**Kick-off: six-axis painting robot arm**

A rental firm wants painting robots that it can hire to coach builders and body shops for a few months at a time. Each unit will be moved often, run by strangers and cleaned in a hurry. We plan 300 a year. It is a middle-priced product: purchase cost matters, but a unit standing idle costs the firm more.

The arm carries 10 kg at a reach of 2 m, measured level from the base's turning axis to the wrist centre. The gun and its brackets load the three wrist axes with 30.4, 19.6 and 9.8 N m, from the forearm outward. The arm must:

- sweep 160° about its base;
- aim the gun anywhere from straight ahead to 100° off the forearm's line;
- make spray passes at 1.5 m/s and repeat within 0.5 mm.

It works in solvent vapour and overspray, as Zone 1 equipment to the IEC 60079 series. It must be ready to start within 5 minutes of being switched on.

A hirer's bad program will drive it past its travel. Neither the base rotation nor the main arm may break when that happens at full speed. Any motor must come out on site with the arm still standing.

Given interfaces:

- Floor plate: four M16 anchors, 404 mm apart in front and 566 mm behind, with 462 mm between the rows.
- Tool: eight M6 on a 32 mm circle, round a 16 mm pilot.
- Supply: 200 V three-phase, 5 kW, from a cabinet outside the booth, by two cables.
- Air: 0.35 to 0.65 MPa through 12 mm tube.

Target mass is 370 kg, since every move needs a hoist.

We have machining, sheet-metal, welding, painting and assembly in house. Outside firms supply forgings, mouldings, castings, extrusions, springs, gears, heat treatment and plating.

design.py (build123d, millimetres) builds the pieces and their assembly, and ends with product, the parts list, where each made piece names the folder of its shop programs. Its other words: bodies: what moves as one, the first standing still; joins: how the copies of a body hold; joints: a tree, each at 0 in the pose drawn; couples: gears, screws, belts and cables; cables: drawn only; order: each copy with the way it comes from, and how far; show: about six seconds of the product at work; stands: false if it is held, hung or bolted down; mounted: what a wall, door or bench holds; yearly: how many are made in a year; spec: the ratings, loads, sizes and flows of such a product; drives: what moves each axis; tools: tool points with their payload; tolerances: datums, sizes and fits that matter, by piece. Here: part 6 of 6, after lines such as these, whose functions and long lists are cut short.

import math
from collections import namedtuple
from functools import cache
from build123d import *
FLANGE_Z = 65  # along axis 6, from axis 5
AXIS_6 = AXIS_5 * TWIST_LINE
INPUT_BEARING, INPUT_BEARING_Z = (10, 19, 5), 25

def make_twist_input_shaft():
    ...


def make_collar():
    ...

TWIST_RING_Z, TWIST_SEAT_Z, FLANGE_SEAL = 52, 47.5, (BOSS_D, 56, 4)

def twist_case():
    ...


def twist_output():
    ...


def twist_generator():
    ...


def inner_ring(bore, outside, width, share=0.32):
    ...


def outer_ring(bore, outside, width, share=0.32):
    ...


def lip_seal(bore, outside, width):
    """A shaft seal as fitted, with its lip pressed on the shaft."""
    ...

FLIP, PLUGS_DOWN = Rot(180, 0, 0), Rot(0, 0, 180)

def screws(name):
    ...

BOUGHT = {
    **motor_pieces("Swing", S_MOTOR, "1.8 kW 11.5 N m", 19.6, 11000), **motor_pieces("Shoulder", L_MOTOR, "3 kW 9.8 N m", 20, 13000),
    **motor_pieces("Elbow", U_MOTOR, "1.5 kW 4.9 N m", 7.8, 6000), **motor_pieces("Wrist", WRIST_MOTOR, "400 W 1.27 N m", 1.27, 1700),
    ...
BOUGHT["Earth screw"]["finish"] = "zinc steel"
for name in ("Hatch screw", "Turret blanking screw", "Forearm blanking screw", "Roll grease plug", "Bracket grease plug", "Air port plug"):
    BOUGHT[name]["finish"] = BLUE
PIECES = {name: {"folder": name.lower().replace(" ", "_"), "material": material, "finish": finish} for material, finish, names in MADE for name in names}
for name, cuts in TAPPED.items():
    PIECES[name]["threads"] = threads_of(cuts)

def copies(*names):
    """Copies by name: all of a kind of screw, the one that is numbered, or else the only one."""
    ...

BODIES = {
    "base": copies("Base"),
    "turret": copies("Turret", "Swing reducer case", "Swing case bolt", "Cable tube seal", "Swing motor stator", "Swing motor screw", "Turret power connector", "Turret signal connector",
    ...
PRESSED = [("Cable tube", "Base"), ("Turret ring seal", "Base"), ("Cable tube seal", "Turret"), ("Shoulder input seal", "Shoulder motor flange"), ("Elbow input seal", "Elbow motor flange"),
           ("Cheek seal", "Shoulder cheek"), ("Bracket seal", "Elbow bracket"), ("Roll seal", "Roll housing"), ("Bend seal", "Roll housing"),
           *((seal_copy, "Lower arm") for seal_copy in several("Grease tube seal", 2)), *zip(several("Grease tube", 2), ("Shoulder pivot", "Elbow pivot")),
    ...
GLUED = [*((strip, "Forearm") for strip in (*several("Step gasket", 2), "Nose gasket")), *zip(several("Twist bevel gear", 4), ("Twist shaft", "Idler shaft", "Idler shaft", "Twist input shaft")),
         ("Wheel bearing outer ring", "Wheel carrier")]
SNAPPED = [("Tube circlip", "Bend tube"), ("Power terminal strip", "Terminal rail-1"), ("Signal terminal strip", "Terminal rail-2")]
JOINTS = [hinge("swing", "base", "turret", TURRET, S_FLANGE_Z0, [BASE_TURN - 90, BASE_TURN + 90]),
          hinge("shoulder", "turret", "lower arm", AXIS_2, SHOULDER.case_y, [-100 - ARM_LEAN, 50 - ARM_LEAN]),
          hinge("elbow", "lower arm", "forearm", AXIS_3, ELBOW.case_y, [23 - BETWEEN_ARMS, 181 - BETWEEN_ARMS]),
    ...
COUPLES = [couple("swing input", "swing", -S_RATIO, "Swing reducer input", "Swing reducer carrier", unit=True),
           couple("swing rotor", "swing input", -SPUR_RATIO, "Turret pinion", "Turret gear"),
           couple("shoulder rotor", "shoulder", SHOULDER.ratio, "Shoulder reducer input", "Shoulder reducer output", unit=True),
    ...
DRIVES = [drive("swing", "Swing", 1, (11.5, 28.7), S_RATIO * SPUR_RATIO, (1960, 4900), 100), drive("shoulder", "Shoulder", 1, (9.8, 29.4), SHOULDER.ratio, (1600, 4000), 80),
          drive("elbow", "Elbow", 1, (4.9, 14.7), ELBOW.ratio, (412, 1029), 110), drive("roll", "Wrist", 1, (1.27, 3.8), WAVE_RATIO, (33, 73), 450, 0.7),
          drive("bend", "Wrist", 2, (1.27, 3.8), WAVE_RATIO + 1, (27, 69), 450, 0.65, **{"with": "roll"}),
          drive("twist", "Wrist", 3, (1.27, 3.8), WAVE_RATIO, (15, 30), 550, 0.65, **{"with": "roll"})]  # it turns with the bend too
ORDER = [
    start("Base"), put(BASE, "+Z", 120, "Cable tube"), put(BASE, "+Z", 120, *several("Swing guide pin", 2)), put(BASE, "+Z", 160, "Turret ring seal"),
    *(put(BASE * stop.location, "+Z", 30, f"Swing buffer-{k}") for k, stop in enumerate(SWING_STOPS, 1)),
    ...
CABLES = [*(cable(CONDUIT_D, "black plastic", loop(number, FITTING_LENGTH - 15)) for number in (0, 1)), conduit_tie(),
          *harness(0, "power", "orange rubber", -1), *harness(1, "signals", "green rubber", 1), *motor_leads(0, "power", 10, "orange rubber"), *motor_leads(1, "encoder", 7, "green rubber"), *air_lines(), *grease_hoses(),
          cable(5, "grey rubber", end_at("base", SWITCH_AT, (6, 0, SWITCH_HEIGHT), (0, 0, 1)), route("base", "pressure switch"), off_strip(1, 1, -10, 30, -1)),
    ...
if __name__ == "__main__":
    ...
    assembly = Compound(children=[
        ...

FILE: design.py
        AXIS_6 * make_twist_input_shaft(),  # Twist input shaft
        AXIS_6 * Pos(0, 0, INPUT_BEARING_Z) * inner_ring(*INPUT_BEARING),  # Input bearing inner ring
        AXIS_6 * Pos(0, 0, INPUT_BEARING_Z) * outer_ring(*INPUT_BEARING),  # Input bearing outer ring
        AXIS_6 * make_collar(),  # Collar
        AXIS_6 * twist_case(),  # Twist reducer case
        AXIS_6 * twist_generator(),  # Wave generator
        AXIS_6 * Pos(0, 0, FLANGE_Z) * FLIP * lip_seal(*FLANGE_SEAL),  # Flange seal
        AXIS_6 * twist_output(),  # Tool flange
        *screws("Sole screw"),  # Sole screw
        *screws("Gland lid screw"),  # Gland lid screw
        *screws("Earth screw"),  # Earth screw
        *screws("Terminal rail screw"),  # Terminal rail screw
        *screws("Pressure switch screw"),  # Pressure switch screw
        *screws("Swing carrier bolt"),  # Swing carrier bolt
        *screws("Swing case bolt"),  # Swing case bolt
        *screws("Turret gear screw"),  # Turret gear screw
        *screws("Pinion set screw"),  # Pinion set screw
        *screws("Swing motor screw"),  # Swing motor screw
        *screws("Turret connector screw"),  # Turret connector screw
        *screws("Harness clamp screw"),  # Harness clamp screw
        *screws("Gear room plug"),  # Gear room plug
        *screws("Grease port plug"),  # Grease port plug
        *screws("Air port plug"),  # Air port plug
        *screws("Turret blanking screw"),  # Turret blanking screw
        *screws("Hood screw"),  # Hood screw
        *screws("Shoulder cap screw"),  # Shoulder cap screw
        *screws("Conduit box screw"),  # Conduit box screw
        *screws("Conduit lid screw"),  # Conduit lid screw
        *screws("Turret fitting screw"),  # Turret fitting screw
        *screws("Shoulder motor screw"),  # Shoulder motor screw
        *screws("Shoulder input bolt"),  # Shoulder input bolt
        *screws("Shoulder case bolt"),  # Shoulder case bolt
        *screws("Shoulder output bolt"),  # Shoulder output bolt
        *screws("Shoulder pivot screw"),  # Shoulder pivot screw
        *screws("Cheek bolt"),  # Cheek bolt
        *screws("Cheek grease plug"),  # Cheek grease plug
        *screws("Hub sight plug"),  # Hub sight plug
        *screws("Elbow motor screw"),  # Elbow motor screw
        *screws("Elbow input bolt"),  # Elbow input bolt
        *screws("Elbow case bolt"),  # Elbow case bolt
        *screws("Elbow output bolt"),  # Elbow output bolt
        *screws("Elbow pivot screw"),  # Elbow pivot screw
        *screws("Bracket grease plug"),  # Bracket grease plug
        *screws("Spacer bolt"),  # Spacer bolt
        *screws("Nose bolt"),  # Nose bolt
        *screws("Bridge screw"),  # Bridge screw
        *screws("Top cover screw"),  # Top cover screw
        *screws("Belly cover screw"),  # Belly cover screw
        *screws("Forearm box screw"),  # Forearm box screw
        *screws("Forearm fitting screw"),  # Forearm fitting screw
        *screws("Forearm lid screw"),  # Forearm lid screw
        *screws("Forearm blanking screw"),  # Forearm blanking screw
        *screws("Air port screw"),  # Air port screw
        *screws("Hatch screw"),  # Hatch screw
        *screws("Forearm connector screw"),  # Forearm connector screw
        *screws("Battery screw"),  # Battery screw
        *screws("Board screw"),  # Board screw
        *screws("Wrist motor screw"),  # Wrist motor screw
        *screws("Adapter screw"),  # Adapter screw
        *screws("Drive pulley set screw"),  # Drive pulley set screw
        *screws("Coupling set screw"),  # Coupling set screw
        *screws("Roll tube screw"),  # Roll tube screw
        *screws("Bend pulley set screw"),  # Bend pulley set screw
        *screws("Roll reducer screw"),  # Roll reducer screw
        *screws("Bend reducer screw"),  # Bend reducer screw
        *screws("Roll ring screw"),  # Roll ring screw
        *screws("Bend ring screw"),  # Bend ring screw
        *screws("Bend wheel screw"),  # Bend wheel screw
        *screws("Generator screw"),  # Generator screw
        *screws("Collar screw"),  # Collar screw
        *screws("Bevel screw with thread lock"),  # Bevel screw with thread lock
        *screws("Roll grease plug"),  # Roll grease plug
        *screws("Bend grease plug"),  # Bend grease plug
    ])

product = {
    "name": "Six-axis painting robot arm",
    "yearly": 300,
    "pieces": {**PIECES, **BOUGHT},
    "bodies": BODIES,
    "joins": [[*copies(*pair), kind] for kind, pairs in (("press", PRESSED), ("glue", GLUED), ("snap", SNAPPED)) for pair in pairs],
    "joints": JOINTS,
    "couples": COUPLES,
    "drives": DRIVES,
    "tools": [{"on": "Tool flange-1", "at": tuple((AXIS_6 * Pos(0, 0, FLANGE_Z)).position), "payload_kg": 10}],
    "cables": CABLES,
    "order": ORDER,
    "show": [{"move": {"swing": -35, "shoulder": -50, "elbow": 25, "bend": 110}, "seconds": 1.4},
             {"move": {"swing": 35, "roll": 70, "twist": -90}, "seconds": 1.4},
             {"move": {"shoulder": -75, "elbow": 40, "bend": 160}, "seconds": 0.7},
             {"move": {"swing": -60, "roll": -70, "twist": 180}, "seconds": 1.4},
             {"move": {"swing": 0, "shoulder": 0, "elbow": 0, "roll": 0, "bend": 0, "twist": 0}, "seconds": 1.4}],
    # the fitter reams these pairs' pin holes together, where the programs ream each piece's own
    "tolerances": {"together": [["Forearm", "Nose"], ["Turret", "Shoulder cheek"], ["Bend pinion", "Bend tube"]]},
    "stands": False,
    "mounted": ["Base-1"],
    "spec": {"grams": 370000, "volts": 200, "watts": 5000, "mates": [["Tool flange-1", "PCD 32"]],
             "loads": [{"joint": joint, "newton_metres": moment} for joint, moment in (("roll", 30.4), ("bend", 19.6), ("twist", 9.8))]},
}
